Kick-off: kettle base connector

Our kettle customers want a two-part connector that joins a cordless kettle to its power base. One half is fixed under the kettle's heater, the other sits in the base. It must also protect the heater when the kettle boils dry.

**Volume and price:** 1,000,000 sets a year, at no more than 0.90 euro a set for parts and labour.

**Use**
- 13 A at 250 V AC.
- The kettle is set down at any angle, up to 4 mm off centre, and may be turned while on.
- An empty kettle of 0.6 kg must seat itself fully. A full one weighs 3 kg.
- Earth connects at least 1.5 mm of travel before live, and parts after it.
- With the kettle off, the 3 mm test pin (IEC 61032, probe 13) must not reach live or neutral. Spilt water must run out.

**Boil-dry protection**
- Power goes off when the heater's face is between 110 and 140 °C, with a contact gap of at least 0.3 mm.
- No single failed part may leave a dry heater on.
- The kettle is usable again after cooling, without a repair or a reset by the user.
- Parts by the heater see 125 °C.
- Live parts stay 2 mm from earthed metal.

**Fits**
- Heater: flat face, with three M4 screw bosses 5.5 mm high. From the connector's axis they lie 33.3 mm forward, and 24.8 mm back by 23.1 mm to each side.
- Base: takes a 43 mm body and clamps a rim 46.4 mm across and 1.4 mm thick. The cord arrives from one side.
- Leads: 6.3 x 0.8 mm receptacles to IEC 61210, pushed on with up to 80 N. Steam switch and element are wired outside the connector, between its two outgoing connections.
- Room: 80 x 80 mm, and 50 mm from heater face to the back of the base half when joined.

**Maker:** a stamper and moulder of small electrical parts. Its moulds open in a straight line, without side cores, and its dies can't coin bevels.

## Design

**Any angle, and earth first**

I draw the set upside down: heater at the bottom, base on top, z rising from one to the other. The heater's face is at z = 0.1.

A keyed three-pin plug fails at once, because the kettle may land at any angle. The kettle's contacts must be round. I could stack three bands on one plug, but that costs height. My concentric layout comes to 43.6 mm joined. Two more bands, each with only 3 mm of contact and 2 mm of insulation, would add 10 mm and pass the 50 mm limit. So I nest them: a centre pin, a neutral ring and an earth ring, all in one cup.

Live goes in the middle because it then needs only a small round hole in the base. The outermost contact needs a side window, and mine is 4.8 mm wide. That is acceptable for earth but not for live, with a 3 mm test pin about. The pin's hole narrows to 2.7 mm and the neutral groove to 1.7 mm.

The base half has a 31.4 mm post that enters the cup. The earth ring's bore is 31.9 mm, so the post can shift by about 0.25 mm. The 2 mm pin has 0.35 mm round it and the 0.6 mm neutral ring 0.55 mm to each side, so neither rubs.

The order of contact follows from heights. The earth spring's nose is 4.5 mm up from the post's end, and the earth ring's rim is 7.8 mm above the cup's floor. They meet 3.3 mm before the post seats. The live contact meets its pin about 1.5 mm before, so earth leads by 1.8 mm. Neutral also makes before live, so with the kettle level only live arcs. I therefore weld a silver-nickel tip to the pin alone; the neutral ring is just silver plated, which helps the price.

**Springs that an empty kettle can press down**

An empty kettle gives 5.9 N. There is no latch, so that weight must bend the live and neutral leaves and overcome the earth spring's friction. A leaf that has to slide sideways as it gives can wedge on dry silver. I run each leaf past its contact and hook it back, so that it can bend even if the contact sticks. They are 0.3 x 5.5 mm, which gives 1.65 mm² for 13 A. I estimate 3.4 to 4.0 N for the pair and 5.2 N with the earth spring's friction.

The material is a compromise. Copper-nickel-silicon would run cooler, an estimated 33 K rise against 57 K for phosphor bronze. It is also stiffer, and at the same width takes the push-back to about 6.0 N, which an empty kettle can't supply. I start with phosphor bronze, and its heat stays open as the main thing to test. If it relaxes, the leaves must become copper-nickel-silicon, 5.5 / 1.15 = 4.8 mm wide, which presses no harder.

Most of the full kettle's 30 N doesn't pass through the leaves. The post's end lands on the cup's floor over roughly 440 mm², which is under 0.1 MPa.

**Two cut-outs beside one cup**

No single failure may leave the heater on. One snap disc with a thermal fuse behind it would do that, but then the first welded contact blows the fuse, and that needs a repair. I use two bimetal discs, one in each pole. Disc, rivet, rod and contacts are then the same parts used twice. They reset themselves, so there is no lever to pay for. The price of that is a dry kettle that cycles until someone notices. Left on for days it could weld one pole's contacts, then the other's, so before release the element's lead must get a thermal fuse on the heater, rated with the kettle's maker to blow only then. That rating has still to be worked out: the fuse must outlast the heater's overshoot at every dry trip, yet blow before a heater with both poles welded does harm.

Each disc is 21 mm across and 0.25 mm thick, dished by 0.55 mm. Placed wholly outside the 42 mm cup, they need 42 + 2 x 21 = 84 mm, over the 80 mm limit. Side by side under the cup, with centres 10.5 mm out, their rods would rise 19.8 mm from the axis, inside the cup's wall. I put the centres 19 mm out. The discs then lie partly under the cup, while the rods, at 28.3 mm, rise clear of it.

A disc is riveted by an inner tongue, so its outer rim kicks away from the heater. The rim pushes a ceramic rod, 2.5 x 15 mm, which keeps the earthed disc away from the live spring strip. The rod lifts the strip off a fixed contact on the outgoing terminal. The strips run under the cup's floor, one from the pin and one from the neutral ring, with a 1 mm nylon rib between their roots.

Rods are graded in steps of 0.1 mm and chosen to leave 0.25 to 0.4 mm of end play, so that a creeping disc doesn't ease the contacts. I estimate 0.9 to 1.2 N on the closed contacts and a gap of 0.35 to 0.5 mm when open.

**What carries it all**

A carrier plate of 0.8 mm galvanised steel screws to the heater's bosses. It is a shallow channel: the flanges meet the bosses, and the floor drops toward the heater to carry the discs. Four dimples touch the heater and stop the plate where the heater has pressed the discs' rims back by 0.1 mm. The earth ring's legs are riveted into this plate, which earths the heater.

The body and the socket housing are flame-retardant PA6 with 30% glass. At a million a year both are injection moulded. With no side cores, every undercut needs an opening in line with the draw, such as the windows under the body's wire hooks. Walls are mostly 1.3 to 1.5 mm, with 0.6° of draft.

Plate, strips, leaves, terminals and supply tabs come from progressive dies. The rings are blanked with their legs and wrapped; the earth ring's seam is welded. The pin and disc rivets are cold headed. I buy the discs, rods, silver contacts, pin tip, leaf rivets and the earth screw.

The two outgoing terminals are 0.8 mm brass, each held by three staked legs. If the legs share an 80 N push, they bear on about 0.8 x (2.5 + 2.5 + 1.5) = 5.2 mm² of nylon, or 15 MPa. The three supply tabs have barbed tangs pressed into the socket. The live and neutral leaves are riveted to their tabs, so neither joint is squeezed through plastic. The earth leaf is screwed to its own.

**Putting it together**

Contacts go into strips, terminals and leaves first. Into the body go the live strip and pin, then the neutral strip and ring, each riveted over. The terminals follow and bend the strips to their preload. Each side is gauged and given its rod. The plate arrives with its discs, and its three lugs are folded over the body's feet. The earth ring is then pushed in and riveted to the plate. In the socket, the live and neutral tabs are pressed in with their leaves, then the earth tab, and the earth leaf is hooked in and screwed down.

**Check against the brief**

- Room: met, 69.3 x 69.4 mm, and 43.6 mm high when joined.
- Heater screws: met, with slots of 4.5 x 6 mm.
- Base: met for the 43 mm body, and for the cord, as all three supply tabs point to one side. The rim is 46.4 x 1.4 mm, but cut back at two sides and 1.6 mm thick at four small pips, so the clamp's fit is to be tested.
- Leads: five 6.3 x 0.8 mm tabs. Their noses are chamfered in plan and tumbled, without the coined bevel, so receptacle fit is to be tested. So is the 80 N push on warm nylon.
- Any angle, turning while on: met in layout, since every kettle-side contact is round. Wear is to be tested.
- 4 mm off centre: to be tested. The mouth catches 5.5 mm, but the post can touch the earth ring's rim, tip the kettle by about a degree and then slide on.
- Empty kettle seats itself: to be tested, 5.2 N estimated against 5.9 N. The earth spring also presses the post against the ring's far side; that rub has still to be added.
- Full kettle: under 0.1 MPa on the cup's floor with the kettle level, but the bending of that slotted 1.4 mm floor, with heat and creep, isn't worked out yet. The body's feet and the base rim under a tilting load are to be tested.
- Earth before live: 1.8 mm against 1.5 mm as drawn, for a level kettle. Whether the 0.3 mm between covers the tolerances of leaves and heights must be worked out. A tilted one is to be tested, also for arcs at the neutral ring.
- Test pin: met at the hole and groove. At the earth window the spring blocks it, but a spring can be pushed. A nylon wall behind it then shields the live leaf; whether a slanting pin gets past is to be tested.
- Water: to be tested. It leaves by the socket's open back, and two 5 mm drains empty the groove.
- Switch-off at 110 to 140 °C, and reset: to be tested. The discs are bought for 125 °C and 110 °C.
- Gap of 0.3 mm: to be tested, 0.35 mm estimated at worst.
- Single failure: met in layout for disc, rod, strip and contacts, as each pole has its own. Both poles share the plate, so a loose plate is to be tested. Poles that weld one after the other, in a dry kettle left on for days: missed until the thermal fuse is rated and fitted.
- 13 A with 125 °C surroundings: to be tested. The bronze's own heating could relax the springs. The strips by the heater start at 125 °C, where phosphor bronze already relaxes. They don't press on the kettle, so they are copper-nickel-silicon. It is about 15% stiffer, so I make them 5.2 mm wide where bronze would take 6 mm: 5.2 x 1.15 = 6.0, and the discs lift the same load with the same preload. Contact force and gap are still to be gauged on samples. The nylon grade's temperature index must be checked against 125 °C.
- 2 mm to earthed metal: to be tested on samples, 2.6 mm estimated.
- 0.90 euro: not costed, which must be done for parts and labour before release. Repeated parts, straight-opening moulds and sparing use of silver serve it.

Other weak spots remain. The rod's stroke is an estimated 1.0 to 1.2 mm, where I would like at most 1.0; a shallower disc would shorten it but might not snap, so the dish must be settled with the disc's maker. The earth screw forms fewer than two threads in brass, and the rest in nylon, so that joint needs a test house's opinion. IEC 60335-1 wants a lone earth screw to form a thread half its diameter long, 1.1 mm here. The tab's 0.8 mm alone would fall 0.3 mm short, so on the earth tab the die draws a 0.5 mm collar down round the hole. That makes 0.8 + 0.5 = 1.3 mm of brass, of which the hole's rounded mouth may take 0.2 mm. The collar's wall is only 0.4 mm, so it is pressed into the socket, where the nylon backs it while the screw forms its thread. Both moulds have steep shut-offs, and the body keeps a sharp inside corner under the cup, which must be rounded before the mould is cut. The model doesn't have the thermal fuse.

design.py (build123d, millimetres) builds the pieces and their assembly, and ends with product, the parts list, where each made piece names the folder of its shop programs. Its other words: bodies: what moves as one, the first standing still; joins: how the copies of a body hold; joints: a tree, each at 0 in the pose drawn; holds_by: the pair that keeps a setting, or hand, or load; flexible: thin and springy; stops: copies that meet at the end of a range; followers: pushed along until they touch; order: each copy with the way it comes from, and how far; show: about six seconds of the product at work; set: formed after fitting; comes_out: pulls right out; flexes: a piece that bends as the hinge; bends: pressed aside as the other moves; part_of: the larger machine; limbs: a latch, tab or flap that bends as part of its piece; yearly: how many are made in a year; spec: the ratings, loads, sizes and flows of such a product. Part 1 of 2:

FILE: design.py
"""Cordless kettle control with its base socket, 13 A 250 V, lying on its carrier plate."""
from math import cos, degrees, pi, radians, sin, tan

from build123d import *


DRAFT, WALL, PLAY = 0.6, 1.5, 0.1
FOLD = 0.8  # inner radius of a lug that is folded after fitting, in thicknesses
UP, DOWN, SIDES = 1, -1, (-1, 1)

# Spade tabs: IEC 61210, 6.3 x 0.8; their noses are tumbled instead of coined
TAB_W, TAB_T, TAB_HOLE, TAB_NOSE, TAB_CHAMFER = 6.3, 0.8, 1.7, 4.3, 1.3

# Carrier plate; z = 0 is the blades' rims, which the heater presses back until it meets the dimples
PLATE_T, FLOOR_Z, FLANGE_Z, BLADE_PRESS = 0.8, 1.8, 6.4, 0.1
FRONT_STEP_X, REAR_STEP_X, FRONT_X, REAR_X, EAR_X, REAR_EAR_X = 15.6, -18.8, 26.2, -28.8, 38.7, -31.2
FRONT_Y, REAR_Y, REAR_EDGE_Y, EAR_Y, EAR_ROOT = 34.7, 30.3, 13, 4.7, 3.5
FIXING_W, FIXING_L = 4.5, 6  # slots for M4 screws
FIXINGS = [(33.3, 0, 0), (-24.8, -23.1, 80), (-24.8, 23.1, 100)]  # x, y, angle
DIMPLES, DIMPLE_D, DIMPLE_H = [(11.1, 30), (-12, 27.6)], 1.4, FLOOR_Z - BLADE_PRESS  # kept clear of the bend and the edge
LUGS, LUG_PLAY = [(22.8, 0), (-26, -7), (-26, 7)], (0.1, 0.4, 0.4)  # the front one locates the body
LUG_W, LUG_FOLD, LUG_RELIEF = 4, 2.8, 1  # folded right down on the foot
WINDOW_R, WINDOW_SWEEP = (5, 11.1), (33, 62)  # behind and ahead of the rod
SEAT_D, SEAT_H = 4.4, 1  # blade seats

# Bimetal blades, their rivets and the push rods
BLADE_Y, BLADE_D, BLADE_T, BLADE_FLAT_R, BLADE_SLOT_R = 19, 21, 0.25, 4, 5.2  # the hoop is dished by over twice its thickness, so it snaps
TONGUE_W, TONGUE_ROOT, RIVET_OFF, RIVET_D = 5.2, 3.2, -2.5, 2  # riveted near its root, the tongue is stiff enough to lift the strip
BLADE_Z = FLOOR_Z - SEAT_H - BLADE_T
ROD_Y, ROD_D, ROD_Z, ROD_STROKE = 28.3, 2.5, 0.48, 1.2
ROD_L = 15  # graded in steps of 0.1; each is gauged for 0.25 to 0.4 of end play with its blade pressed back
GUIDE_D, GUIDE_SLIT, GUIDE_Z, GUIDE_MOUTH_Y = 4.8, 2, 7.4, ROD_Y - 1.8

# Body: cup
CUP_R, RIM_Z, COLLAR_Z, SKIRT_Z = 21, 29.1, 25.4, 13
MOUTH_R, MOUTH_Z, BORE_R = 20.2, 26.7, 16.7
CUP_FLOOR_Z, UNDER_Z, CORING_R, CORING_X = 18.4, 17, (18, 19.5), (-4.2, 14.6)
FRONT_RECESS_X, FRONT_RECESS_Y, REAR_RECESS_X, REAR_RECESS_R = 18, 8.4, -7.6, 20
KEY_ANGLE, KEY_R, KEY_W, KEY_Z = 18.5, 23.2, 3.6, 27.4
# Body: wings
DECK_Z, WING_REAR_X, WING_REAR_Y, WING_CORNER_R = 19.9, -6.7, 31.3, 3.5
BOSS_X, BOSS_Y, BOSS_D, BOSS_Z, BOSS_HOLE, BOSS_DEPTH = 22, 29, 7.6, 22.5, 2.9, 9  # for 3.5 tapping screws
WELL_X, WELL_Y, WELL_D, WELL_RIBS, WELL_RIB_Z, WELL_Z = 7.6, 26.8, 8.2, 8, 18.2, 16.2
NOTCH_X, NOTCH_Z, APRON_Z = (9.4, 15.8), 14.2, 7.2
HOOK_X, HOOK_Y, HOOK_GAP, HOOK_H, HOOK_LIP = (-4.5, -2.5), 26, 4.3, 3, 1.2
# Body: feet; toe, inner edge, half width and half width of the channel
FRONT_FOOT, REAR_FOOT = (26.2, 16.7, 4.7, 3), (-28, -14.5, 12.6, 11)
PAD_Z, TOE_Z, KNEE_X, CHANNEL_X, CHANNEL_Z, GUSSET_X = 8, 10.2, 23.4, 22.6, 27.7, (-24.8, -16)
FOOT_GAP_X = 21.3  # the rear foot, below the top of its gusset

# Output terminals: u runs along the tab from its hole, v across it
TERMINAL_AT, TERMINAL_ANGLE, TERMINAL_Z = (26.6, -17.5), 22, 13.9
WALL_U, WALL_V, SEAT_U, SEAT_V, POCKET_Z = -5.2, (-9, 10.2), -13.8, (-4.8, 7), 17.2
LEG_U, LEG_W, LEG_V, LEG_HEAD = (-8.7, -21.5), 2.4, (-1.6, 3.3), (3.6, 0.7)
LEGS = [(LEG_U[0], LEG_V[1], 1, POCKET_Z), (LEG_U[0], LEG_V[0], -1, POCKET_Z), (LEG_U[1], LEG_V[0], -1, WELL_Z)]  # u, v, side, head; the last holds the contact's arm
ARM_END = [(-2.2, 3, 1.5), (-2.2, -1.95, 1.5), (3, -1.3, 0.8)]  # about the contact
POCKETS = [(-12.8, -6.8, -3.5, -1.5), (-12.8, -11.4, -3.5, 3.8), (-10.6, -6.8, -0.7, 2.4), (-10.6, -6.8, 3.2, 6)]
GROOVE, LEDGE, LEDGE_DEPTH = (-6, -4, 1.9, 3.9), (-10.6, -4.5, -9, -1.5), 0.6
TERMINAL_FRAME = Pos(*TERMINAL_AT) * Rot(0, 0, TERMINAL_ANGLE)

# Contacts, strips, pin and rings
CONTACT_Y, CONTACT_D, CONTACT_H, CONTACT_DOME, CONTACT_SHANK = 24.5, 3, 0.6, 0.2, 1.5
LEAF_T, STRIP_W, STRIP_TAIL, STRIP_JOGGLE, STRIP_END_W, FINGER_W = 0.3, 5.2, 2, (10.5, 12), 3.6, 1.4
STRIP_Z = TERMINAL_Z + TAB_T + 2 * CONTACT_H
STRIP_PRELOAD, LIVE_PRELOAD, NEUTRAL_PRELOAD, EARTH_PRELOAD = 3.5, 1, 3.5, 4.5  # degrees further than they sit; neutral makes before live
PIN_D, PIN_SEAT_D, PIN_TAIL_D, PIN_COLLAR, PIN_TIP_H = 2, 3, 2.2, (3.8, 0.5), 0.6
PIN_TOP_Z = 26.5  # pin and ring end below the cup's mouth, which centres the socket first
RING_T, SEAM, RING_LEG_W, SHOULDER_W = 0.6, 0.1, 2.4, 4.2
RING_SLOT, RING_HEAD, RING_HEAD_H = (2.6, 0.8), (3.4, 1.2), 0.3  # each leg is riveted over in its slot
NEUTRAL_R, NEUTRAL_LEGS = 7.75, (90, 210, 330)  # the first carries the strip
EARTH_R, EARTH_TOP_Z, EARTH_LEGS, EARTH_LIFT = 16.25, 26.2, (45, 135, 225, 315), 0.4  # its seam is welded; it stands on the plate, clear of the cup's floor

# Socket, as it rests on its leaves; the kettle's weight takes it down to the cup's floor
SOCKET_TURN = -5
POST_R, POST_Z, POST_CHAMFER, LEAD_IN, SOCKET_WALL = 15.7, 19.7, 1, 1.3, 1.3
GROOVE_W, HOLE_R = 1.7, 1.35  # both too narrow for the 3 mm test pin, probe 13 of IEC 61032
DRAIN_ANGLES, DRAIN_W, DRAIN_Z = (160, 225), 5, 24  # they empty the groove before water reaches the neutral leaf
DOCK_TRAVEL, LIFT = POST_Z - CUP_FLOOR_Z, 12
CONE_Z, CONE_R, STEP_Z, STEP_R = 28.8, 19.8, 34.5, 21.5
BRIM_R, BRIM_Z, BRIM_T, BRIM_FLAT, BRIM_FLAT_X = 23.2, 35.9, 1.4, 20, -5
SOCKET_R, SOCKET_TOP_Z, BARRIER_Z, BARRIER_STEP_Z, PIP_ANGLES, PIP_H = 20.5, 43.8, 44.8, 42.5, (144, 158), 0.2
TAB_PITCH, TAB_Z, TAB_REACH, SCREW_X = 11.3, 40.5, 6.8, 15.6
SEAT_X, BARRIER_X, DIVIDER_X, GUARD = (12.7, 16.5), 22.1, 3, (1.8, 8.2, 43)
SCREEN_X, SCREEN_Z, NEUTRAL_WINDOW = -5.5, 41, (-4, 3.6, 4.5, 11.3)  # the divider runs on, lower, between the live and neutral leaves
TOE_STOP_Z = 31  # the window's ends hold the neutral leaf's foot against the drag of its ring as the kettle swivels
TANG_W, TANG_L, TANG_GRIP, BARB, BARB_ZS = 3.4, 4.5, 0.03, 0.3, (-1.6, -2.9)  # each tab's barbed tang is pressed into its seat
SCREW_D, SCREW_L, SCREW_HEAD, SCREW_CLEAR = 2.2, 5, (4.2, 1.8), 2.4  # it forms its thread in the earth tab, so it clamps metal to metal
EARTH_COLLAR = (2.5, 0.5)  # drawn down round the earth tab's hole, so that the thread is at least half the screw's diameter long
LEAF_RIVET_D, LEAF_RIVET_HEAD, FIXING_HOLE = 1.6, (2.8, 0.96), 1.7  # live and neutral leaves are riveted to their tabs
PEG_X, PEG_D, PEG_H = 2.3, 1, 0.4  # a half-sheared peg on each tab aims its leaf
TAB_YS, LEAF_Z = (0, TAB_PITCH, -TAB_PITCH), TAB_Z + TAB_T  # live, neutral, earth
LEAF_W, LEAF_HEEL, LEAF_ROOT, NEUTRAL_SKEW = 5.5, 2.6, 1.5, 10  # heel and root from the rivet
LEAF_REACH, LEAF_DROP_X, LEAF_CONTACT_YS = 14.1, 4.9, (0, -1)  # from the root; the neutral contact stands inboard, over its ring
LEAF_SLOPE, LEAF_LEAN = 10, 20  # each leaf runs on past its contact and hooks back, so it gives even if the contact does not slide
LEAF_FOOT, LEAF_TOE, LEAF_TOE_R = 2.3, 2, 1  # behind and ahead of the contact
EARTH_T, EARTH_W, EARTH_ANGLE, EARTH_LEG_R = 0.5, 4, -62, 13.45
EARTH_NOSE_Z, EARTH_RAMP, EARTH_RAMP_ANGLE = 24.2, 3.3, 22  # undocked, the leg rests on the post's wall and the ramp's tip lies inside the post


def lean(height):
    return abs(height) * tan(radians(DRAFT))


def polar(r, angle):
    return r * cos(radians(angle)), r * sin(radians(angle))


def rounded(corners):
    """A flat outline from its corners (x, y, radius)."""
    with BuildSketch() as plan:
        Polygon(*[c[:2] for c in corners], align=None)
        for x, y, r in corners:
            if r:
                fillet(plan.vertices().sort_by_distance((x, y, 0))[0], r)
    return plan.sketch


def turn(corners, frame):
    """Corners (x, y, radius) that are given in another frame."""
    return [(*tuple((frame * Pos(x, y)).position)[:2], r) for x, y, r in corners]


def field(x0, x1, y0, y1, beyond=0):
    """A rectangle between limits, less what lies within a radius of the axis."""
    with BuildSketch() as plan:
        with Locations(((x0 + x1) / 2, (y0 + y1) / 2)):
            Rectangle(abs(x1 - x0), abs(y1 - y0))
        if beyond:
            Circle(beyond, mode=Mode.SUBTRACT)
    return plan.sketch


def disc(x, y, d):
    with BuildSketch() as plan:
        with Locations((x, y)):
            Circle(d / 2)
    return plan.sketch


def prism(plan, z0, z1, narrows=0):
    """The plan at z0, extruded to z1; with draft if it narrows UP or DOWN."""
    with BuildPart() as part:
        with BuildSketch(Plane.XY.offset(z0)):
            add(plan)
        extrude(amount=z1 - z0)
        if narrows:
            draft(part.faces().filter_by(Axis.Z, reverse=True), Plane.XY.offset(z0), narrows * DRAFT)
    return part.part


def turned(section, start=0, sweep=360):
    """A sketch, or a section of corners (r, z) or (r, z, radius), revolved about z."""
    with BuildPart() as part:
        with BuildSketch(Plane.XZ.rotated((0, 0, start))):
            add(section if isinstance(section, Sketch) else rounded([(*corner, 0)[:3] for corner in section]))
        revolve(axis=Axis.Z, revolution_arc=sweep)
    return part.part


def bent(path, t, radii):
    """The side view of a strip along its middle line, with these inner bend radii."""
    with BuildSketch() as side:
        with BuildLine():
            middle = FilletPolyline(*path, radius=[r + t / 2 for r in radii]) if radii else Line(*path)
            offset(middle, t / 2, side=Side.BOTH)
        make_face()
        for end, before in ((path[0], path[1]), (path[-1], path[-2])):
            way = Vector(end) - Vector(before)
            with Locations(Location(end, Vector(1, 0).get_signed_angle(way, Vector(0, 0, 1)))):
                Rectangle(t, t + 0.02, align=(Align.MIN, Align.CENTER), mode=Mode.SUBTRACT)
    return side.sketch


def across(side, width, y=0):
    """A side view (x, z), extruded to a width about y."""
    with BuildPart() as part:
        with BuildSketch(Plane.XZ.offset(-y)):
            add(side)
        extrude(amount=width / 2, both=True)
    return part.part


def formed(plan, path, t, r):
    """A stamping from its plan and the middle line of its side view."""
    with BuildPart() as part:
        add(across(bent(path, t, [r] * (len(path) - 2)), 80))
        add(prism(plan, -50, 50), mode=Mode.INTERSECT)
    return part.part


def folded(x, root_z, done):
    """Side view of a lug that rises through a foot and is folded onto it; straight until done."""
    z = PAD_Z + PLATE_T / 2
    if done:
        return bent([(x, root_z), (x, z), (x + LUG_FOLD, z)], PLATE_T, [FOLD * PLATE_T])
    return bent([(x, root_z), (x, z + LUG_FOLD - (2 - pi / 2) * (FOLD + 0.5) * PLATE_T)], PLATE_T, [])


def on_ring(r, angle, size):
    """The plan of the slot or the head of a ring's leg."""
    with BuildSketch() as plan:
        with Locations(polar(r - PLAY / 2, angle)):
            RectangleRounded(*size, 2 * PLAY, rotation=angle + 90)
    return plan.sketch


# Carrier plate
PLATE_PATH = [(REAR_EAR_X - 1, FLANGE_Z - PLATE_T / 2), (REAR_STEP_X, FLANGE_Z - PLATE_T / 2), (REAR_STEP_X, FLOOR_Z + PLATE_T / 2),
              (FRONT_STEP_X, FLOOR_Z + PLATE_T / 2), (FRONT_STEP_X, FLANGE_Z - PLATE_T / 2), (EAR_X + 1, FLANGE_Z - PLATE_T / 2)]
PLATE_HALF = [(EAR_X, EAR_Y, 1.5), (FRONT_X + EAR_ROOT, EAR_Y, 0.5), (FRONT_X, EAR_Y + EAR_ROOT, 0.5), (FRONT_X, FRONT_Y, 4),
              (FRONT_STEP_X - 2, FRONT_Y, 0), (REAR_STEP_X + 2, REAR_Y, 0), (REAR_STEP_X - 2, REAR_Y, 0), (REAR_EAR_X, REAR_Y - 1, 4), (REAR_X, REAR_EDGE_Y, 3)]
PLATE_OUTLINE = PLATE_HALF + [(x, -y, r) for x, y, r in reversed(PLATE_HALF)]
LUG_ROOT, LUG_CUT = 1.5 * PLATE_T, 6.2  # from the lug to where its bend starts; length of its window
RIVET_Y = BLADE_Y + RIVET_OFF


def window(side):
    """The window in which a blade's rim meets its rod."""
    with BuildSketch() as plan:
        Circle(WINDOW_R[1])
        Circle(WINDOW_R[0], mode=Mode.SUBTRACT)
        rays = [polar(20, side * a) for a in (90 + WINDOW_SWEEP[0], 90, 90 - WINDOW_SWEEP[1])]
        Polygon((0, 0), *rays, align=None, mode=Mode.INTERSECT)
        fillet(plan.vertices(), PLATE_T / 2)
    return plan.sketch.moved(Pos(0, side * BLADE_Y))


def make_plate(done=True):
    top = FLOOR_Z + PLATE_T
    embosses = [(x, s * y, DIMPLE_D, DIMPLE_H) for x, y in DIMPLES for s in SIDES] + [(0, s * RIVET_Y, SEAT_D, SEAT_H) for s in SIDES]
    with BuildPart() as plate:
        add(formed(rounded(PLATE_OUTLINE), PLATE_PATH, PLATE_T, PLATE_T))
        for x, y, d, h in embosses:
            for z, mode in ((FLOOR_Z, Mode.ADD), (top, Mode.SUBTRACT)):
                with Locations((x, y, z - h / 2)):
                    Cone(d / 2, d / 2 + h, h, mode=mode)
        with BuildSketch():
            for x, y, angle in FIXINGS:
                with Locations((x, y)):
                    SlotOverall(FIXING_L, FIXING_W, rotation=angle)
            for s in SIDES:
                add(window(s))
                add(disc(0, s * RIVET_Y, RIVET_D + PLAY))
            for angle in EARTH_LEGS:
                add(on_ring(EARTH_R, angle, RING_SLOT))
            for x, y in LUGS:
                add(field(x + LUG_ROOT - LUG_CUT, x + LUG_ROOT, y - LUG_W / 2 - LUG_RELIEF, y + LUG_W / 2 + LUG_RELIEF))
        extrude(amount=FLANGE_Z, mode=Mode.SUBTRACT)
        for x, y in LUGS:
            z = FLANGE_Z - PLATE_T / 2
            add(across(bent([(x + LUG_ROOT + 1, z), (x, z), (x, z + LUG_ROOT + 0.2)], PLATE_T, [PLATE_T]), LUG_W, y))
            add(across(folded(x, z + LUG_ROOT + 0.1, done), LUG_W, y))
    return plate.part


# Body
def on_terminal(u, v):
    return tuple((TERMINAL_FRAME * Pos(u, v)).position)[:2]


def recesses():
    """Where the cup's wall is set back under its collar, beside and between the ribs of the feet."""
    plans = [field(FRONT_RECESS_X, FOOT_GAP_X, -FRONT_FOOT[3], FRONT_FOOT[3]), field(-FOOT_GAP_X, -5, -REAR_FOOT[3], REAR_FOOT[3], REAR_RECESS_R)]
    for s in SIDES:
        plans += [field(FRONT_RECESS_X, 30, s * FRONT_FOOT[2], s * FRONT_RECESS_Y), field(-30, REAR_RECESS_X, s * REAR_FOOT[2], s * 25, REAR_RECESS_R)]
    return [prism(plan, COLLAR_Z, FLANGE_Z - 1, UP) for plan in plans]


def corings():
    # slots that thin the cup's wall over the wings
    inner, outer = CORING_R
    slot = [(inner - lean(9), UNDER_Z - 0.6), (inner, COLLAR_Z), (outer, COLLAR_Z), (outer + lean(9), UNDER_Z - 0.6)]
    with BuildPart() as slots:
        add(turned(slot))
        add(prism(field(*CORING_X, -25, 25), COLLAR_Z, UNDER_Z - 1, UP), mode=Mode.INTERSECT)
    return slots.part


def foot_block(foot):
    toe, heel, half, _ = foot
    return prism(field(heel, toe, -half, half), COLLAR_Z, FLANGE_Z, DOWN)


def rear_gap():
    return prism(field(-FOOT_GAP_X, 0, -REAR_FOOT[3], REAR_FOOT[3]), COLLAR_Z, FLANGE_Z - 1, UP)


def make_feet():
    with BuildPart() as front:
        add(foot_block(FRONT_FOOT))
        add(prism(field(FRONT_RECESS_X, KNEE_X, -FRONT_FOOT[2], FRONT_FOOT[2]), COLLAR_Z, CHANNEL_Z))
        side = [(0, 0, 0), (30, 0, 0), (30, TOE_Z, 0), (KNEE_X, TOE_Z, 2.6), (CHANNEL_X, CHANNEL_Z, 0), (0, CHANNEL_Z, 0)]
        add(across(rounded(side), 30), mode=Mode.INTERSECT)
        add(prism(field(CUP_R, 30, 0.2 - FRONT_FOOT[3], FRONT_FOOT[3] - 0.2), CHANNEL_Z, PAD_Z, DOWN), mode=Mode.SUBTRACT)
        add(recesses()[0], mode=Mode.SUBTRACT)
    with BuildPart() as rear:
        add(foot_block(REAR_FOOT))
        side = [(0, 0, 0), (0, COLLAR_Z, 0), (GUSSET_X[1], COLLAR_Z, 0), (GUSSET_X[0], PAD_Z, 0), (-30, PAD_Z, 0), (-30, 0, 0)]
        add(across(rounded(side), 30), mode=Mode.INTERSECT)
        add(prism(field(-30, -CUP_R, -REAR_FOOT[3], REAR_FOOT[3]), PAD_Z, COLLAR_Z, DOWN), mode=Mode.SUBTRACT)
        add(rear_gap(), mode=Mode.SUBTRACT)
    with BuildPart() as feet:
        add([front.part, rear.part])
        for (x, y), play in zip(LUGS, LUG_PLAY):
            a, b = x - PLATE_T / 2 - play, x + PLATE_T / 2 + play
            slot = [(a, FLANGE_Z, 0), (b + 0.6, FLANGE_Z, 0), (b, FLANGE_Z + 0.6, 0), (b, PAD_Z - 0.4, 0), (b + 0.4, PAD_Z, 0), (a, PAD_Z, 0)]
            add(across(rounded(slot), LUG_W + 4 * PLAY, y), mode=Mode.SUBTRACT)
    return feet.part


def hook_window():
    return field(*HOOK_X, -HOOK_Y - HOOK_GAP / 2, -HOOK_Y + HOOK_GAP / 2)


def deck_pockets():
    """What is sunk into a wing's deck: the pockets over the terminal, the ledge by the boss, and the well."""
    ledge = TERMINAL_FRAME * field(*LEDGE) - disc(BOSS_X, -BOSS_Y, BOSS_D)
    return [*[prism(TERMINAL_FRAME * field(*pocket), DECK_Z, POCKET_Z) for pocket in POCKETS],
            prism(ledge, DECK_Z, DECK_Z - LEDGE_DEPTH), prism(disc(WELL_X, -WELL_Y, WELL_D), DECK_Z, WELL_Z, DOWN)]

def make_wing():
    """The wing on the live side, with its boss, terminal seat, well, rod guide and wire hooks."""
    def plan(inset):
        outer_y, corner = -BOSS_Y - BOSS_D / 2 + PLAY + inset, on_terminal(WALL_U - inset, WALL_V[0])
        return rounded([(WING_REAR_X + inset, inset - BORE_R, 0), (WING_REAR_X + inset, inset - WING_REAR_Y, WING_CORNER_R - inset),
                        (BOSS_X, outer_y, 0), (*corner, 0), (*on_terminal(WALL_U - inset, WALL_V[1] + inset), 0)])

    seat_z = TERMINAL_Z + TAB_T
    with BuildPart() as wing:
        add(prism(plan(0), DECK_Z, FLANGE_Z, DOWN))
        add(prism(plan(WALL), DECK_Z - WALL, FLANGE_Z - 1, UP), mode=Mode.SUBTRACT)
        add(prism(field(-10, 30, -BOSS_Y + 0.5, 0), SKIRT_Z, 0, UP), mode=Mode.SUBTRACT)
        add(prism(field(*NOTCH_X, -35, -BOSS_Y), NOTCH_Z, 0, UP), mode=Mode.SUBTRACT)
        add(prism(field(-10, NOTCH_X[0] + 1, -35, -20), APRON_Z, 0), mode=Mode.SUBTRACT)
        add(prism(TERMINAL_FRAME * field(SEAT_U, WALL_U - 0.5, *SEAT_V), DECK_Z, seat_z, DOWN))
        add(prism(TERMINAL_FRAME * field(-8, 0, -TAB_W / 2 - 0.2, TAB_W / 2 + 0.2), seat_z, SKIRT_Z), mode=Mode.SUBTRACT)
        add(prism(TERMINAL_FRAME * field(*GROOVE), DECK_Z - 0.8, SKIRT_Z, UP), mode=Mode.SUBTRACT)
        add(prism(disc(WELL_X, -WELL_Y, WELL_D + 2), DECK_Z - 1, seat_z, DOWN))
        add(deck_pockets(), mode=Mode.SUBTRACT)
        for u, v, way, head_z in LEGS:
            slot = field(u - LEG_W / 2 - PLAY, u + LEG_W / 2 + PLAY, v - way * PLAY, v + way * 2 * (TAB_T + PLAY))
            add(prism(TERMINAL_FRAME * slot, head_z, SKIRT_Z), mode=Mode.SUBTRACT)
        add(prism(disc(BOSS_X, -BOSS_Y, BOSS_D), DECK_Z, FLANGE_Z, DOWN))
        add(Pos(BOSS_X, -BOSS_Y) * turned([(0, DECK_Z), (BOSS_D / 2 - 0.05, DECK_Z), (BOSS_D / 2 - PLAY, BOSS_Z, 0.3), (0, BOSS_Z)]))
        r, end = BOSS_HOLE / 2, BOSS_Z - BOSS_DEPTH
        add(Pos(BOSS_X, -BOSS_Y) * turned([(0, BOSS_Z), (r + 0.7, BOSS_Z), (r, BOSS_Z - 0.7), (r - lean(BOSS_DEPTH), end), (0, end)]), mode=Mode.SUBTRACT)
        add(prism(disc(BOSS_X, -BOSS_Y, BOSS_D - 2 * WALL - 0.4), end - WALL, FLANGE_Z, UP), mode=Mode.SUBTRACT)
        with Locations((WELL_X, -WELL_Y, seat_z + 1)), PolarLocations(WELL_D / 2, WELL_RIBS):
            Box(0.8, 0.8, WELL_RIB_Z - seat_z - 1, align=(Align.CENTER, Align.CENTER, Align.MIN))
        # rod guide, slit for the strip's finger
        r, mouth = GUIDE_D / 2, -GUIDE_MOUTH_Y
        add(prism(rounded([(-r, mouth, 0.5), (-r, -WING_REAR_Y + 0.4, 0), (r, -WING_REAR_Y + 0.4, 0), (r, mouth, 0.5)]), DECK_Z - 1, GUIDE_Z, DOWN))
        add(prism(disc(0, -ROD_Y, ROD_D + 2 * PLAY), DECK_Z - WALL, FLANGE_Z, UP), mode=Mode.SUBTRACT)
        add(prism(field(-GUIDE_SLIT / 2, GUIDE_SLIT / 2, -ROD_Y, mouth + 1), DECK_Z - WALL, FLANGE_Z, UP), mode=Mode.SUBTRACT)
        with BuildSketch(Plane.YZ.offset(HOOK_X[0])):
            for s in SIDES:
                post, tip, top = HOOK_GAP / 2, HOOK_GAP / 2 - HOOK_LIP, DECK_Z + HOOK_H
                hook = [(post, DECK_Z, 0), (post + WALL, DECK_Z, 0), (post + WALL, top, 1), (tip, top, 0.6), (tip, top - HOOK_LIP, 0), (post, top - HOOK_LIP, 0)]
                add(rounded([(-HOOK_Y + s * y, z, r) for y, z, r in hook]))
        extrude(amount=HOOK_X[1] - HOOK_X[0])
        add(prism(hook_window(), DECK_Z, DECK_Z - WALL), mode=Mode.SUBTRACT)
        add(prism(Rot(0, 0, KEY_ANGLE) * field(-KEY_W / 2, KEY_W / 2, -KEY_R, -CUP_R + 1), DECK_Z, KEY_Z, UP))
    return wing.part


def cup_room():
    return turned([(0, CUP_FLOOR_Z), (BORE_R, CUP_FLOOR_Z), (BORE_R + lean(MOUTH_Z - CUP_FLOOR_Z), MOUTH_Z), (MOUTH_R, RIM_Z), (0, RIM_Z)])


def make_body():
    with BuildPart() as body:
        add(turned([(0, UNDER_Z), (BORE_R + 0.4, UNDER_Z), (BORE_R + 0.4 + lean(UNDER_Z - SKIRT_Z), SKIRT_Z), (CUP_R - lean(DECK_Z - SKIRT_Z), SKIRT_Z),
                    (CUP_R, DECK_Z), (CUP_R - lean(RIM_Z - DECK_Z), RIM_Z, 0.3), (0, RIM_Z)]))
        add(recesses(), mode=Mode.SUBTRACT)
        add(prism(field(CORING_X[0] - 0.5, CORING_X[1] + 0.4, -25, 25), UNDER_Z, FLANGE_Z, UP), mode=Mode.SUBTRACT)
        wing = make_wing()
        add([wing, wing.mirror(Plane.XZ), make_feet()])
        add([cup_room(), corings()], mode=Mode.SUBTRACT)
        # groove for the strips with a rib between their roots, and seats for the pin and the rings' legs
        half, middle = STRIP_W / 2 + 2 * PLAY, NEUTRAL_R / 2
        with BuildSketch(Plane.XY.offset(UNDER_Z)):
            add([field(s * half, s * (half + 1), -STRIP_JOGGLE[0], STRIP_JOGGLE[0]) for s in SIDES])
            add(field(-half, half, middle - 0.5, middle + 0.5))
        extrude(amount=-WALL)
        with BuildSketch(Plane.XY.offset(CUP_FLOOR_Z)):
            Circle((PIN_SEAT_D + PLAY) / 2)
            add([on_ring(NEUTRAL_R, angle, RING_SLOT) for angle in NEUTRAL_LEGS[1:]])
            for r, angle in [(NEUTRAL_R, NEUTRAL_LEGS[0]), *[(EARTH_R, angle) for angle in EARTH_LEGS]]:
                add(Rot(0, 0, angle) * field(r - 0.7, r + 0.4, -SHOULDER_W / 2 - 2 * PLAY, SHOULDER_W / 2 + 2 * PLAY))
        extrude(amount=UNDER_Z - CUP_FLOOR_Z, mode=Mode.SUBTRACT)
    return body.part


# Live parts of the control
def tab_nose(x):
    half = TAB_W / 2
    return [(x - TAB_CHAMFER, -half, 0.4), (x, TAB_CHAMFER - half, 0.4), (x, half - TAB_CHAMFER, 0.4), (x - TAB_CHAMFER, half, 0.4)]


CONTACT_UV = tuple((TERMINAL_FRAME.inverse() * Pos(0, -CONTACT_Y)).position)[:2]


def terminal_outline():
    """Tab, neck between the legs, and the arm that carries the fixed contact."""
    arm = Pos(*CONTACT_UV) * Rot(0, 0, -TERMINAL_ANGLE)
    knee, relief = SEAT_U - 0.5, LEG_W / 2 + TAB_T
    return [*tab_nose(TAB_NOSE), (knee, TAB_W / 2, 2), *turn(ARM_END, arm), (LEG_U[1] - relief, LEG_V[0], 0.4), (LEG_U[0] + relief, LEG_V[0], 0), (LEG_U[0] + relief, -TAB_W / 2, 0.4)]


def make_terminal(side=-1, done=True):
    head_w, head_h = LEG_HEAD
    with BuildPart() as terminal:
        with BuildSketch():
            add(rounded(terminal_outline()))
            Circle(TAB_HOLE / 2, mode=Mode.SUBTRACT)
            add(disc(*CONTACT_UV, CONTACT_SHANK + PLAY), mode=Mode.SUBTRACT)
        extrude(amount=TAB_T)
        for u, v, way, head_z in LEGS:
            x, top = v + way * 1.5 * TAB_T, head_z - TERMINAL_Z
            path = [(v - way, TAB_T / 2), (x, TAB_T / 2), (x, top if done else top + head_h * head_w / LEG_W)]
            add(Pos(u, 0) * Rot(0, 0, 90) * across(bent(path, TAB_T, [TAB_T]), LEG_W))
            if done:
                with Locations((u, x, top + head_h / 2)):
                    Box(head_w, TAB_T, head_h)
        if side > 0:
            mirror(about=Plane.XZ, mode=Mode.REPLACE)
    return terminal.part


def strip_shape(root):
    """Plan and side view of a spring strip; x runs from the cup's axis to the rod."""
    half, neck, tip = STRIP_W / 2, GUIDE_MOUTH_Y - 0.3, ROD_Y + 0.7
    plan = [(root - STRIP_TAIL, -half, 0.5), (CONTACT_Y - CONTACT_D / 2, -half, 2), (neck, -STRIP_END_W / 2, 0.5), (neck, -FINGER_W / 2, 0.2), (tip, -FINGER_W / 2, 0.5)]
    high, low = UNDER_Z - LEAF_T / 2, STRIP_Z + LEAF_T / 2
    return plan + [(x, -y, r) for x, y, r in reversed(plan)], [(root - 3, high), (STRIP_JOGGLE[0], high), (STRIP_JOGGLE[1], low), (tip + 1, low)]


def make_strip(neutral):
    plan, path = strip_shape(NEUTRAL_R if neutral else 0)
    with BuildPart() as strip:
        add(formed(rounded(plan), path, LEAF_T, 2 * LEAF_T))
        with BuildSketch():
            add(disc(CONTACT_Y, 0, CONTACT_SHANK + PLAY))
            add(on_ring(NEUTRAL_R, 0, RING_SLOT) if neutral else disc(0, 0, PIN_TAIL_D + PLAY))
        extrude(amount=DECK_Z, mode=Mode.SUBTRACT)
    return strip.part


def tail(d, grip, done):
    """Section of a rivet's shank below z = 0, upset under the grip once done."""
    r, head_r, head_h = d / 2, 0.75 * d, 0.25 * d
    if done:
        return [(0, -grip - head_h), (head_r, -grip - head_h), (head_r, -grip), (r, -grip), (r, 0)]
    end = -grip - head_h * (head_r / r) ** 2
    return [(0, end), (r, end), (r, 0)]


def make_contact(grip):
    crown, rim = (0, CONTACT_H), (CONTACT_D / 2, CONTACT_H - CONTACT_DOME)
    with BuildPart() as contact:
        with BuildSketch(Plane.XZ):
            with BuildLine():
                Polyline(crown, *tail(CONTACT_SHANK, grip, done=True), (CONTACT_D / 2, 0), rim)
                TangentArc(crown, rim, tangent=(1, 0))
            make_face()
        revolve(axis=Axis.Z)
    return contact.part


def rivet_section(done):
    r, h = 0.9 * RIVET_D, 0.175 * RIVET_D
    return tail(RIVET_D, BLADE_T + PLATE_T, done) + [(r, 0), (r, h - 0.2), (r - 0.2, h), (0, h)]


def make_rivet(done=True):
    return turned(rivet_section(done))


def pin_section(done):
    r, seat, collar = PIN_D / 2, PIN_SEAT_D / 2, PIN_COLLAR[0] / 2
    floor, top = CUP_FLOOR_Z - UNDER_Z, PIN_TOP_Z - PIN_TIP_H - UNDER_Z
    neck = floor + PIN_COLLAR[1]
    return tail(PIN_TAIL_D, LEAF_T, done) + [(seat, 0), (seat, floor), (collar, floor), (collar, neck - 0.2), (collar - 0.2, neck), (r, neck), (r, top), (0, top)]


def make_pin(done=True):
    return turned(pin_section(done))


def make_pin_tip():
    return turned([(0, 0), (PIN_D / 2, 0), (PIN_D / 2, PIN_TIP_H, 0.2), (0, PIN_TIP_H)])


RING_TAIL = RING_HEAD[0] * RING_HEAD[1] * RING_HEAD_H / (RING_LEG_W * RING_T)  # the length of leg that makes a head


def ring_sizes(earth):
    """Radius, top and bottom of the band, where the seam lies, and for each leg its angle and the faces that its shoulder and head grip."""
    if earth:
        return EARTH_R, EARTH_TOP_Z, CUP_FLOOR_Z + EARTH_LIFT, 0, [(angle, FLOOR_Z + PLATE_T, FLOOR_Z) for angle in EARTH_LEGS]
    return NEUTRAL_R, PIN_TOP_Z, CUP_FLOOR_Z, 30, [(NEUTRAL_LEGS[0], UNDER_Z, UNDER_Z - LEAF_T), *[(angle, CUP_FLOOR_Z, UNDER_Z) for angle in NEUTRAL_LEGS[1:]]]


def make_ring(earth, done=True):
    r, top, bottom, seam_at, legs = ring_sizes(earth)
    seam = degrees(SEAM / r)
    with BuildPart() as comb:
        add(prism(disc(0, 0, 2 * CUP_R), bottom, top))
        for angle, shoulder_z, face_z in legs:
            for w, z in ((RING_LEG_W, face_z if done else face_z - RING_TAIL), (SHOULDER_W, shoulder_z)):
                add(prism(Rot(0, 0, angle) * field(r - 1, r + 1, -w / 2, w / 2), top, z))
    with BuildPart() as ring:
        add(turned(field(r - RING_T / 2, r + RING_T / 2, 0, top), seam_at + seam / 2, 360 - seam))
        add(comb.part, mode=Mode.INTERSECT)
        if done:
            add([prism(on_ring(r, angle, RING_HEAD), face_z, face_z - RING_HEAD_H) for angle, _, face_z in legs])
    return ring.part


def make_blade():
    """A dished disc; a slot frees its tongue, and the rod stands toward +x."""
    half = [(BLADE_SLOT_R, BLADE_SLOT_R, BLADE_SLOT_R - 0.3), (-TONGUE_ROOT, BLADE_SLOT_R, 1.2), (-TONGUE_ROOT, TONGUE_W / 2, 1.2), (RIVET_OFF + TONGUE_W / 2, TONGUE_W / 2, 2)]
    with BuildPart() as blade:
        with BuildSketch(Plane.XZ):
            with BuildLine():
                for z in (0, BLADE_T):
                    flat = Line((0, BLADE_Z + z), (BLADE_FLAT_R, BLADE_Z + z))
                    TangentArc(flat @ 1, (BLADE_D / 2, z), tangent=flat % 1)
                for r, z in ((0, BLADE_Z), (BLADE_D / 2, 0)):
                    Line((r, z), (r, z + BLADE_T))
            make_face()
        revolve(axis=Axis.Z)
        with BuildSketch():
            add(rounded(half + [(x, -y, r) for x, y, r in reversed(half)]))
            add(disc(RIVET_OFF, 0, RIVET_D + PLAY))
        extrude(amount=FLOOR_Z, mode=Mode.SUBTRACT)
    return blade.part


def make_rod():
    with BuildPart() as rod:
        Cylinder(ROD_D / 2, ROD_L, align=(Align.CENTER, Align.CENTER, Align.MIN))
        fillet(rod.edges().filter_by(GeomType.CIRCLE), 1)
    return rod.part


# Socket
GROOVE_Z = PIN_TOP_Z + DOCK_TRAVEL + 0.5
TUBE_Z = PIN_TOP_Z - 1.3
TAB_PLACES = [Rot(0, 0, SOCKET_TURN) * Pos(SCREW_X, y) for y in TAB_YS]
LEAF_FRAMES = [Pos(-LEAF_ROOT, 0) * Rot(0, 0, skew) for skew in (0, NEUTRAL_SKEW)]  # each leaf's root, seen from its tab
LEAF_PLACES = [tab * leaf for tab, leaf in zip(TAB_PLACES, LEAF_FRAMES)]
TANG_X = SEAT_X[0] - TAB_T / 2 - SCREW_X
SHOULDER_X = TANG_X + 1.5 * TAB_T + PLAY  # the tab's heel, which takes the push of a receptacle


def socket_room():
    """The hollow back of the socket, round the ring groove and the pin's tube."""
    floor, w = POST_Z + SOCKET_WALL, SOCKET_WALL
    roof, inner, outer = GROOVE_Z + 1, NEUTRAL_R - GROOVE_W / 2 - 1.2, NEUTRAL_R + GROOVE_W / 2 + 1.2
    skirt, tube = SOCKET_R - WALL, HOLE_R + 1.2
    return turned([(0, TUBE_Z), (tube, TUBE_Z), (tube + lean(TUBE_Z - floor), floor, 0.5), (inner - lean(roof - floor), floor, 0.5), (inner, roof), (outer, roof),
                   (outer + lean(roof - floor), floor, 0.5), (POST_R - w - lean(CONE_Z + 0.6 - floor), floor, 0.5), (POST_R - w, CONE_Z + 0.6),
                   (skirt - lean(BARRIER_Z - BRIM_Z), BRIM_Z), (skirt, BARRIER_Z), (0, BARRIER_Z)])


def groove_windows():
    """The window for the neutral leaf, and the drains through the groove's outer wall."""
    inner, roof = NEUTRAL_R - GROOVE_W / 2, GROOVE_Z + 1.5
    drains = [prism(Rot(0, 0, angle) * field(inner, inner + 3.5, -DRAIN_W / 2, DRAIN_W / 2), DRAIN_Z, roof, DOWN) for angle in DRAIN_ANGLES]
    return [prism(field(*NEUTRAL_WINDOW), TUBE_Z, roof, DOWN), *drains]


def earth_window():
    return prism(Rot(0, 0, EARTH_ANGLE) * field(EARTH_LEG_R - 0.8, POST_R + 2, -EARTH_W / 2 - 0.4, EARTH_W / 2 + 0.4), CONE_Z - 1.3, POST_Z - 1, UP)

def make_socket():
    brim_top, half, throat = BRIM_Z + BRIM_T, TAB_W / 2 + PLAY, POST_Z + LEAD_IN
    post = [(0, POST_Z), (POST_R - POST_CHAMFER, POST_Z), (POST_R - lean(CONE_Z - POST_Z - 1), POST_Z + 1), (POST_R, CONE_Z), (CONE_R, STEP_Z),
            (STEP_R, STEP_Z), (STEP_R, BRIM_Z), (BRIM_R, BRIM_Z), (BRIM_R, brim_top)]
    with BuildPart() as ribs:
        add(prism(field(*SEAT_X, -TAB_PITCH - half - 1, TAB_PITCH + half + 1), TAB_Z, POST_Z, UP))
        add(prism(disc(SCREW_X, -TAB_PITCH, 2 * SCREW_D), TAB_Z, POST_Z, UP))
        add(prism(field(SCREEN_X, DIVIDER_X + 1, half + PLAY, half + 1 + PLAY), SCREEN_Z, POST_Z, UP))
        stop_x = NEUTRAL_WINDOW[1] + PLAY
        add(prism(field(stop_x, stop_x + 1, half + 0.5, NEUTRAL_WINDOW[3]), TOE_STOP_Z, POST_Z, UP))
        add(prism(field(-1.8, 1.8, HOLE_R + 0.3, half + 0.5), TUBE_Z, throat))
        for s in SIDES:
            for y in TAB_YS:  # cheeks round each tang
                add(prism(field(SEAT_X[0] - TAB_T - 1, SCREW_X + SHOULDER_X, y + s, y + s * (half + 0.2)), TAB_Z + 0.5, POST_Z, UP))
            y = s * TAB_PITCH / 2
            add(prism(field(SEAT_X[0] + 0.2, SEAT_X[1] - 0.2, s * (half + PLAY), s * (TAB_PITCH - half - PLAY)), BARRIER_Z, TAB_Z - 1, UP))
            add(prism(disc(sum(SEAT_X) / 2, y, 2.8), BARRIER_Z, BARRIER_Z + PIP_H))
            add(prism(field(SEAT_X[1] - 1, BARRIER_X - 1, y - 0.5, y + 0.5), BARRIER_Z, BARRIER_STEP_Z))
            add(prism(field(SEAT_X[1] - 1, BARRIER_X - 1, y - 0.7, y + 0.7), BARRIER_STEP_Z, POST_Z, UP))
            add(prism(field(BARRIER_X - 2, BARRIER_X, y - 0.95, y + 0.95), brim_top, BARRIER_Z, UP))
            divider = prism(field(DIVIDER_X, SEAT_X[0] + 1, s * half, s * (half + 1)), BARRIER_Z - PLAY, POST_Z, UP)
            add(divider.fillet(1, [divider.edges().group_by(Axis.Z)[-1].sort_by(Axis.X)[0]]))
            add(prism(field(SEAT_X[0] - 0.5, SEAT_X[1] + 0.1, s * (TAB_PITCH + half + PLAY), s * (TAB_PITCH + half + WALL)), SOCKET_TOP_Z, brim_top - 1, UP))
        x, y, z = GUARD
        add(prism(rounded([(x, -half - 0.5, 0), (x, -y, 0), (SEAT_X[0] + 1, -y, 0), (SEAT_X[0] + 1, 1 - y, 0), (x + 1, 1 - y, 0), (x + 1, -half - 0.5, 0)]), z, POST_Z, UP))
        add(turned([(r - 0.4 * (r > 0), z + 0.4) for r, z in post[:6]] + [(STEP_R - 0.4, brim_top - 0.4), (25, brim_top - 0.4), (25, 50), (0, 50)]), mode=Mode.INTERSECT)
    with BuildPart() as socket:
        add(turned(post + [(SOCKET_R, brim_top), (SOCKET_R - lean(SOCKET_TOP_Z - brim_top), SOCKET_TOP_Z, 0.3), (0, SOCKET_TOP_Z)]))
        add(socket_room(), mode=Mode.SUBTRACT)
        add(prism(field(SEAT_X[0], 25, -TAB_PITCH - half - 0.5, TAB_PITCH + half + 0.5), brim_top, BARRIER_Z, DOWN), mode=Mode.SUBTRACT)
        add(groove_windows(), mode=Mode.SUBTRACT)
        add(ribs.part)
        inner, outer, flare = NEUTRAL_R - GROOVE_W / 2, NEUTRAL_R + GROOVE_W / 2, lean(GROOVE_Z - POST_Z)
        add(turned([(inner, GROOVE_Z), (inner - flare, throat), (inner - LEAD_IN, POST_Z), (outer + LEAD_IN, POST_Z), (outer + flare, throat), (outer, GROOVE_Z)]), mode=Mode.SUBTRACT)
        add(turned([(0, POST_Z), (HOLE_R + LEAD_IN, POST_Z), (HOLE_R + lean(TUBE_Z - POST_Z), throat), (HOLE_R, TUBE_Z), (0, TUBE_Z)]), mode=Mode.SUBTRACT)
        add(earth_window(), mode=Mode.SUBTRACT)
        # slots for the tangs, room for their bends and the rivets' heads, and the screw's pilot
        w = TANG_W / 2 + PLAY
        for y, room_x in zip(TAB_YS, (SEAT_X[1] + 1, SEAT_X[1] + 1, SCREW_X + SHOULDER_X)):
            add(prism(field(SEAT_X[0] - TAB_T + TANG_GRIP, SEAT_X[0] - TANG_GRIP, y - w, y + w), TAB_Z, TAB_Z - TANG_L - 0.2), mode=Mode.SUBTRACT)
            add(prism(field(SEAT_X[0] - 2, room_x, y - w, y + w), LEAF_Z, TAB_Z - LEAF_RIVET_HEAD[1] - PLAY), mode=Mode.SUBTRACT)
        add(prism(disc(SCREW_X, -TAB_PITCH, 0.8 * SCREW_D), TAB_Z, LEAF_Z + EARTH_T - SCREW_L - 0.6), mode=Mode.SUBTRACT)
        add(prism(disc(SCREW_X, -TAB_PITCH, EARTH_COLLAR[0] - TANG_GRIP), TAB_Z, TAB_Z - EARTH_COLLAR[1] - PLAY), mode=Mode.SUBTRACT)  # its nylon backs the collar
        for s in SIDES:
            add(prism(field(BRIM_FLAT_X, 12, s * BRIM_FLAT, s * 25, STEP_R + PLAY), BRIM_Z, brim_top), mode=Mode.SUBTRACT)
            for angle in PIP_ANGLES:
                add(prism(disc(*polar((SOCKET_R + BRIM_R) / 2, s * angle), 2), brim_top, brim_top + PIP_H))
    return socket.part


SUPPLY_TAB_OUTLINE = [*tab_nose(TAB_REACH + TAB_NOSE), (SHOULDER_X, TAB_W / 2, 0.4), (SHOULDER_X, -TAB_W / 2, 0.4)]
TANG_PATH = [(TANG_X, -TANG_L), (TANG_X, TAB_T / 2), (SHOULDER_X + 0.5, TAB_T / 2)]
TANG_EDGE = [(TANG_W / 2 + out, z) for z in BARB_ZS for out in (0, BARB)] + [(TANG_W / 2 - 0.3, -TANG_L)]  # half width and height, toward the tip


def make_supply_tab(earth=False):
    edge = [(TANG_W / 2, TAB_T), *TANG_EDGE]
    with BuildPart() as tab:
        with BuildSketch(Plane.YZ):
            Polygon(*[(-y, z) for y, z in edge], *reversed(edge), align=None)
        extrude(amount=2 * TANG_X)
        add(across(bent(TANG_PATH, TAB_T, [TAB_T]), TAB_W), mode=Mode.INTERSECT)
        with BuildSketch():
            add(rounded(SUPPLY_TAB_OUTLINE))
            Circle(FIXING_HOLE / 2, mode=Mode.SUBTRACT)
            add(disc(TAB_REACH, 0, TAB_HOLE), mode=Mode.SUBTRACT)
        extrude(amount=TAB_T)
        for z, mode in ((TAB_T, Mode.ADD), (0, Mode.SUBTRACT)):
            add(prism(disc(PEG_X, 0, PEG_D), z, z + PEG_H), mode=mode)
        if earth:
            r, (d, h) = FIXING_HOLE / 2, EARTH_COLLAR
            add(turned([(r, 0), (d / 2, 0), (d / 2, -h), (r, -h)]))
    return tab.part


# Leaves
FOOT_Z = PIN_TOP_Z + CONTACT_H
ANKLE_X = -LEAF_REACH - LEAF_FOOT
SHIN_H = (LEAF_Z - FOOT_Z + (ANKLE_X + LEAF_DROP_X) * tan(radians(LEAF_SLOPE))) / (1 + tan(radians(LEAF_SLOPE)) * tan(radians(LEAF_LEAN)))
LEAF_BACK_X = ANKLE_X - SHIN_H * tan(radians(LEAF_LEAN))
LEAF_PATH = [(x, z + LEAF_T / 2) for x, z in ((LEAF_TOE - LEAF_REACH, FOOT_Z), (ANKLE_X, FOOT_Z), (LEAF_BACK_X, FOOT_Z + SHIN_H),
                                              (-LEAF_DROP_X, LEAF_Z), (LEAF_ROOT + LEAF_HEEL + 1, LEAF_Z))]


def heel(half):
    """A leaf's end, square to its tab, with the notch for the peg."""
    notch = (PEG_D + PLAY / 2) / 2
    side = [(LEAF_HEEL, -half, 1), (LEAF_HEEL, -notch, 0.15), (PEG_X - notch - PLAY, -notch, 0.3)]
    return side + [(x, -y, r) for x, y, r in reversed(side)]


def leaf_outline(neutral):
    half = LEAF_W / 2
    side = [(LEAF_BACK_X, -half, 0), (0, -half, 0)]
    return side + turn(heel(half), LEAF_FRAMES[neutral].inverse()) + [(x, -y, r) for x, y, r in reversed(side)]


def leaf_rivet_at(neutral):
    return tuple(LEAF_FRAMES[neutral].inverse().position)[:2]


def make_leaf(neutral):
    with BuildPart() as leaf:
        add(formed(rounded(leaf_outline(neutral)), LEAF_PATH, LEAF_T, 2 * LEAF_T))
        fillet(leaf.edges().filter_by(Axis.Z).group_by(Axis.Z)[0].group_by(Axis.X)[-1], LEAF_TOE_R)
        with BuildSketch(Plane.XY.offset(LEAF_Z)):
            add(disc(*leaf_rivet_at(neutral), FIXING_HOLE))
        with BuildSketch(Plane.XY.offset(FOOT_Z)):
            add(disc(-LEAF_REACH, LEAF_CONTACT_YS[neutral], CONTACT_SHANK + PLAY))
        extrude(amount=LEAF_T, mode=Mode.SUBTRACT)
    return leaf.part


EARTH_FRAME = Rot(0, 0, -EARTH_ANGLE) * Pos(SCREW_X, -TAB_PITCH)  # the earth tab, seen from its leaf
EARTH_SCREW = tuple(EARTH_FRAME.position)[:2]
EARTH_ROOT_X = EARTH_LEG_R + 2.5 * EARTH_T
EARTH_NOSE_X = EARTH_R - RING_T / 2 - 0.2
EARTH_PATH = [(EARTH_NOSE_X - EARTH_RAMP * tan(radians(EARTH_RAMP_ANGLE)), EARTH_NOSE_Z - EARTH_RAMP), (EARTH_NOSE_X, EARTH_NOSE_Z), (EARTH_LEG_R, EARTH_NOSE_Z + 2.6),
              (EARTH_LEG_R, LEAF_Z + EARTH_T / 2), (EARTH_ROOT_X + 0.5, LEAF_Z + EARTH_T / 2)]
EARTH_FLAG = [(EARTH_ROOT_X, -EARTH_W / 2, 0), (EARTH_ROOT_X + 3.2, -EARTH_W / 2, 0.6), *turn([(-3.2, -2.4, 1), *heel(2.4), (-1, 2.4, 1)], EARTH_FRAME),
              (EARTH_ROOT_X + 0.4, EARTH_W / 2, 0), (EARTH_ROOT_X, EARTH_W / 2, 0)]


def make_earth_leaf():
    with BuildPart() as leaf:
        add(across(bent(EARTH_PATH, EARTH_T, [2 * EARTH_T] * 3), EARTH_W))
        with BuildSketch(Plane.XY.offset(LEAF_Z)):
            add(rounded(EARTH_FLAG))
            add(disc(*EARTH_SCREW, SCREW_CLEAR), mode=Mode.SUBTRACT)
        extrude(amount=EARTH_T)
    return leaf.part


def make_leaf_rivet():
    r, head, high, grip = LEAF_RIVET_D / 2, LEAF_RIVET_HEAD[0] / 2, LEAF_RIVET_HEAD[1], LEAF_T + TAB_T
    with BuildPart() as rivet:
        with BuildSketch(Plane.XZ):
            with BuildLine():
                Polyline((head, 0), (r, 0), (r, -grip), (head, -grip))
                TangentArc((0, high), (head, 0), tangent=(1, 0))
                TangentArc((0, -grip - high), (head, -grip), tangent=(1, 0))
                Line((0, high), (0, -grip - high))
            make_face()
        revolve(axis=Axis.Z)
    return rivet.part


def make_screw():
    r, head, high = SCREW_D / 2, SCREW_HEAD[0] / 2, SCREW_HEAD[1]
    with BuildPart() as screw:
        add(turned([(0, -SCREW_L), (0.2, -SCREW_L), (r, 0.8 * SCREW_D - SCREW_L), (r, 0), (head, 0), (head, high, 0.7), (0, high)]))
        with BuildSketch(Plane.XY.offset(high)):
            Rectangle(2, 0.5)
            Rectangle(0.5, 2)
        extrude(amount=-1, mode=Mode.SUBTRACT)
    return screw.part


if __name__ == "__main__":
    moving_contact, fixed_contact = make_contact(LEAF_T), make_contact(TAB_T)
    blade, rivet, rod = make_blade(), make_rivet(), make_rod()
    tab, leaf_rivet = make_supply_tab(), make_leaf_rivet()
    socket, flip = Rot(0, 0, SOCKET_TURN), Rot(180, 0, 0)
    assembly = Compound(children=[
        Location() * make_plate(),  # Carrier plate-1
        Location() * make_body(),  # Body-1
        Pos(0, 0, UNDER_Z) * make_pin(),  # Live pin-1
        Pos(0, 0, PIN_TOP_Z - PIN_TIP_H) * make_pin_tip(),  # Pin tip-1
        Location() * make_ring(earth=False),  # Neutral ring-1
        Location() * make_ring(earth=True),  # Earth ring-1
        Rot(0, 0, -90) * make_strip(neutral=False),  # Live strip-1
        Rot(0, 0, 90) * make_strip(neutral=True),  # Neutral strip-1
        Pos(*TERMINAL_AT, TERMINAL_Z) * Rot(0, 0, TERMINAL_ANGLE) * make_terminal(-1),  # Live terminal-1
        Pos(TERMINAL_AT[0], -TERMINAL_AT[1], TERMINAL_Z) * Rot(0, 0, -TERMINAL_ANGLE) * make_terminal(1),  # Neutral terminal-1
        *[Pos(0, s * CONTACT_Y, TERMINAL_Z + TAB_T) * fixed_contact for s in SIDES],  # Fixed contact
        *[Pos(0, s * CONTACT_Y, STRIP_Z) * flip * moving_contact for s in SIDES],  # Moving contact
        *[Pos(0, s * BLADE_Y) * Rot(0, 0, s * 90) * blade for s in SIDES],  # Bimetal blade
        *[Pos(0, s * RIVET_Y, BLADE_Z) * flip * rivet for s in SIDES],  # Blade rivet
        *[Pos(0, s * ROD_Y, ROD_Z) * rod for s in SIDES],  # Push rod
        socket * make_socket(),  # Socket housing-1
        *[place * Pos(0, 0, TAB_Z) * tab for place in TAB_PLACES[:2]],  # Supply tab
        TAB_PLACES[2] * Pos(0, 0, TAB_Z) * make_supply_tab(earth=True),  # Earth tab-1
        LEAF_PLACES[0] * make_leaf(neutral=False),  # Live leaf-1
        LEAF_PLACES[1] * make_leaf(neutral=True),  # Neutral leaf-1
        *[place * Pos(-LEAF_REACH, y, FOOT_Z) * flip * moving_contact for place, y in zip(LEAF_PLACES, LEAF_CONTACT_YS)],  # Moving contact
        *[place * Pos(0, 0, LEAF_Z + LEAF_T) * leaf_rivet for place in TAB_PLACES[:2]],  # Leaf rivet
        socket * Rot(0, 0, EARTH_ANGLE) * make_earth_leaf(),  # Earth leaf-1
        TAB_PLACES[2] * Pos(0, 0, LEAF_Z + EARTH_T) * make_screw(),  # Screw-1
    ])

NYLON = {"material": "PA6-GF30 V0", "finish": "#26262a plastic"}
BRASS = {"material": "brass C260", "finish": "brass", "set": True}
SPRING = {"material": "phosphor bronze", "finish": "phosphor bronze", "flexible": True}
STRIP = {**SPRING, "material": "copper alloy C7025"}  # with nickel and silicon; bare, it looks much like the bronze
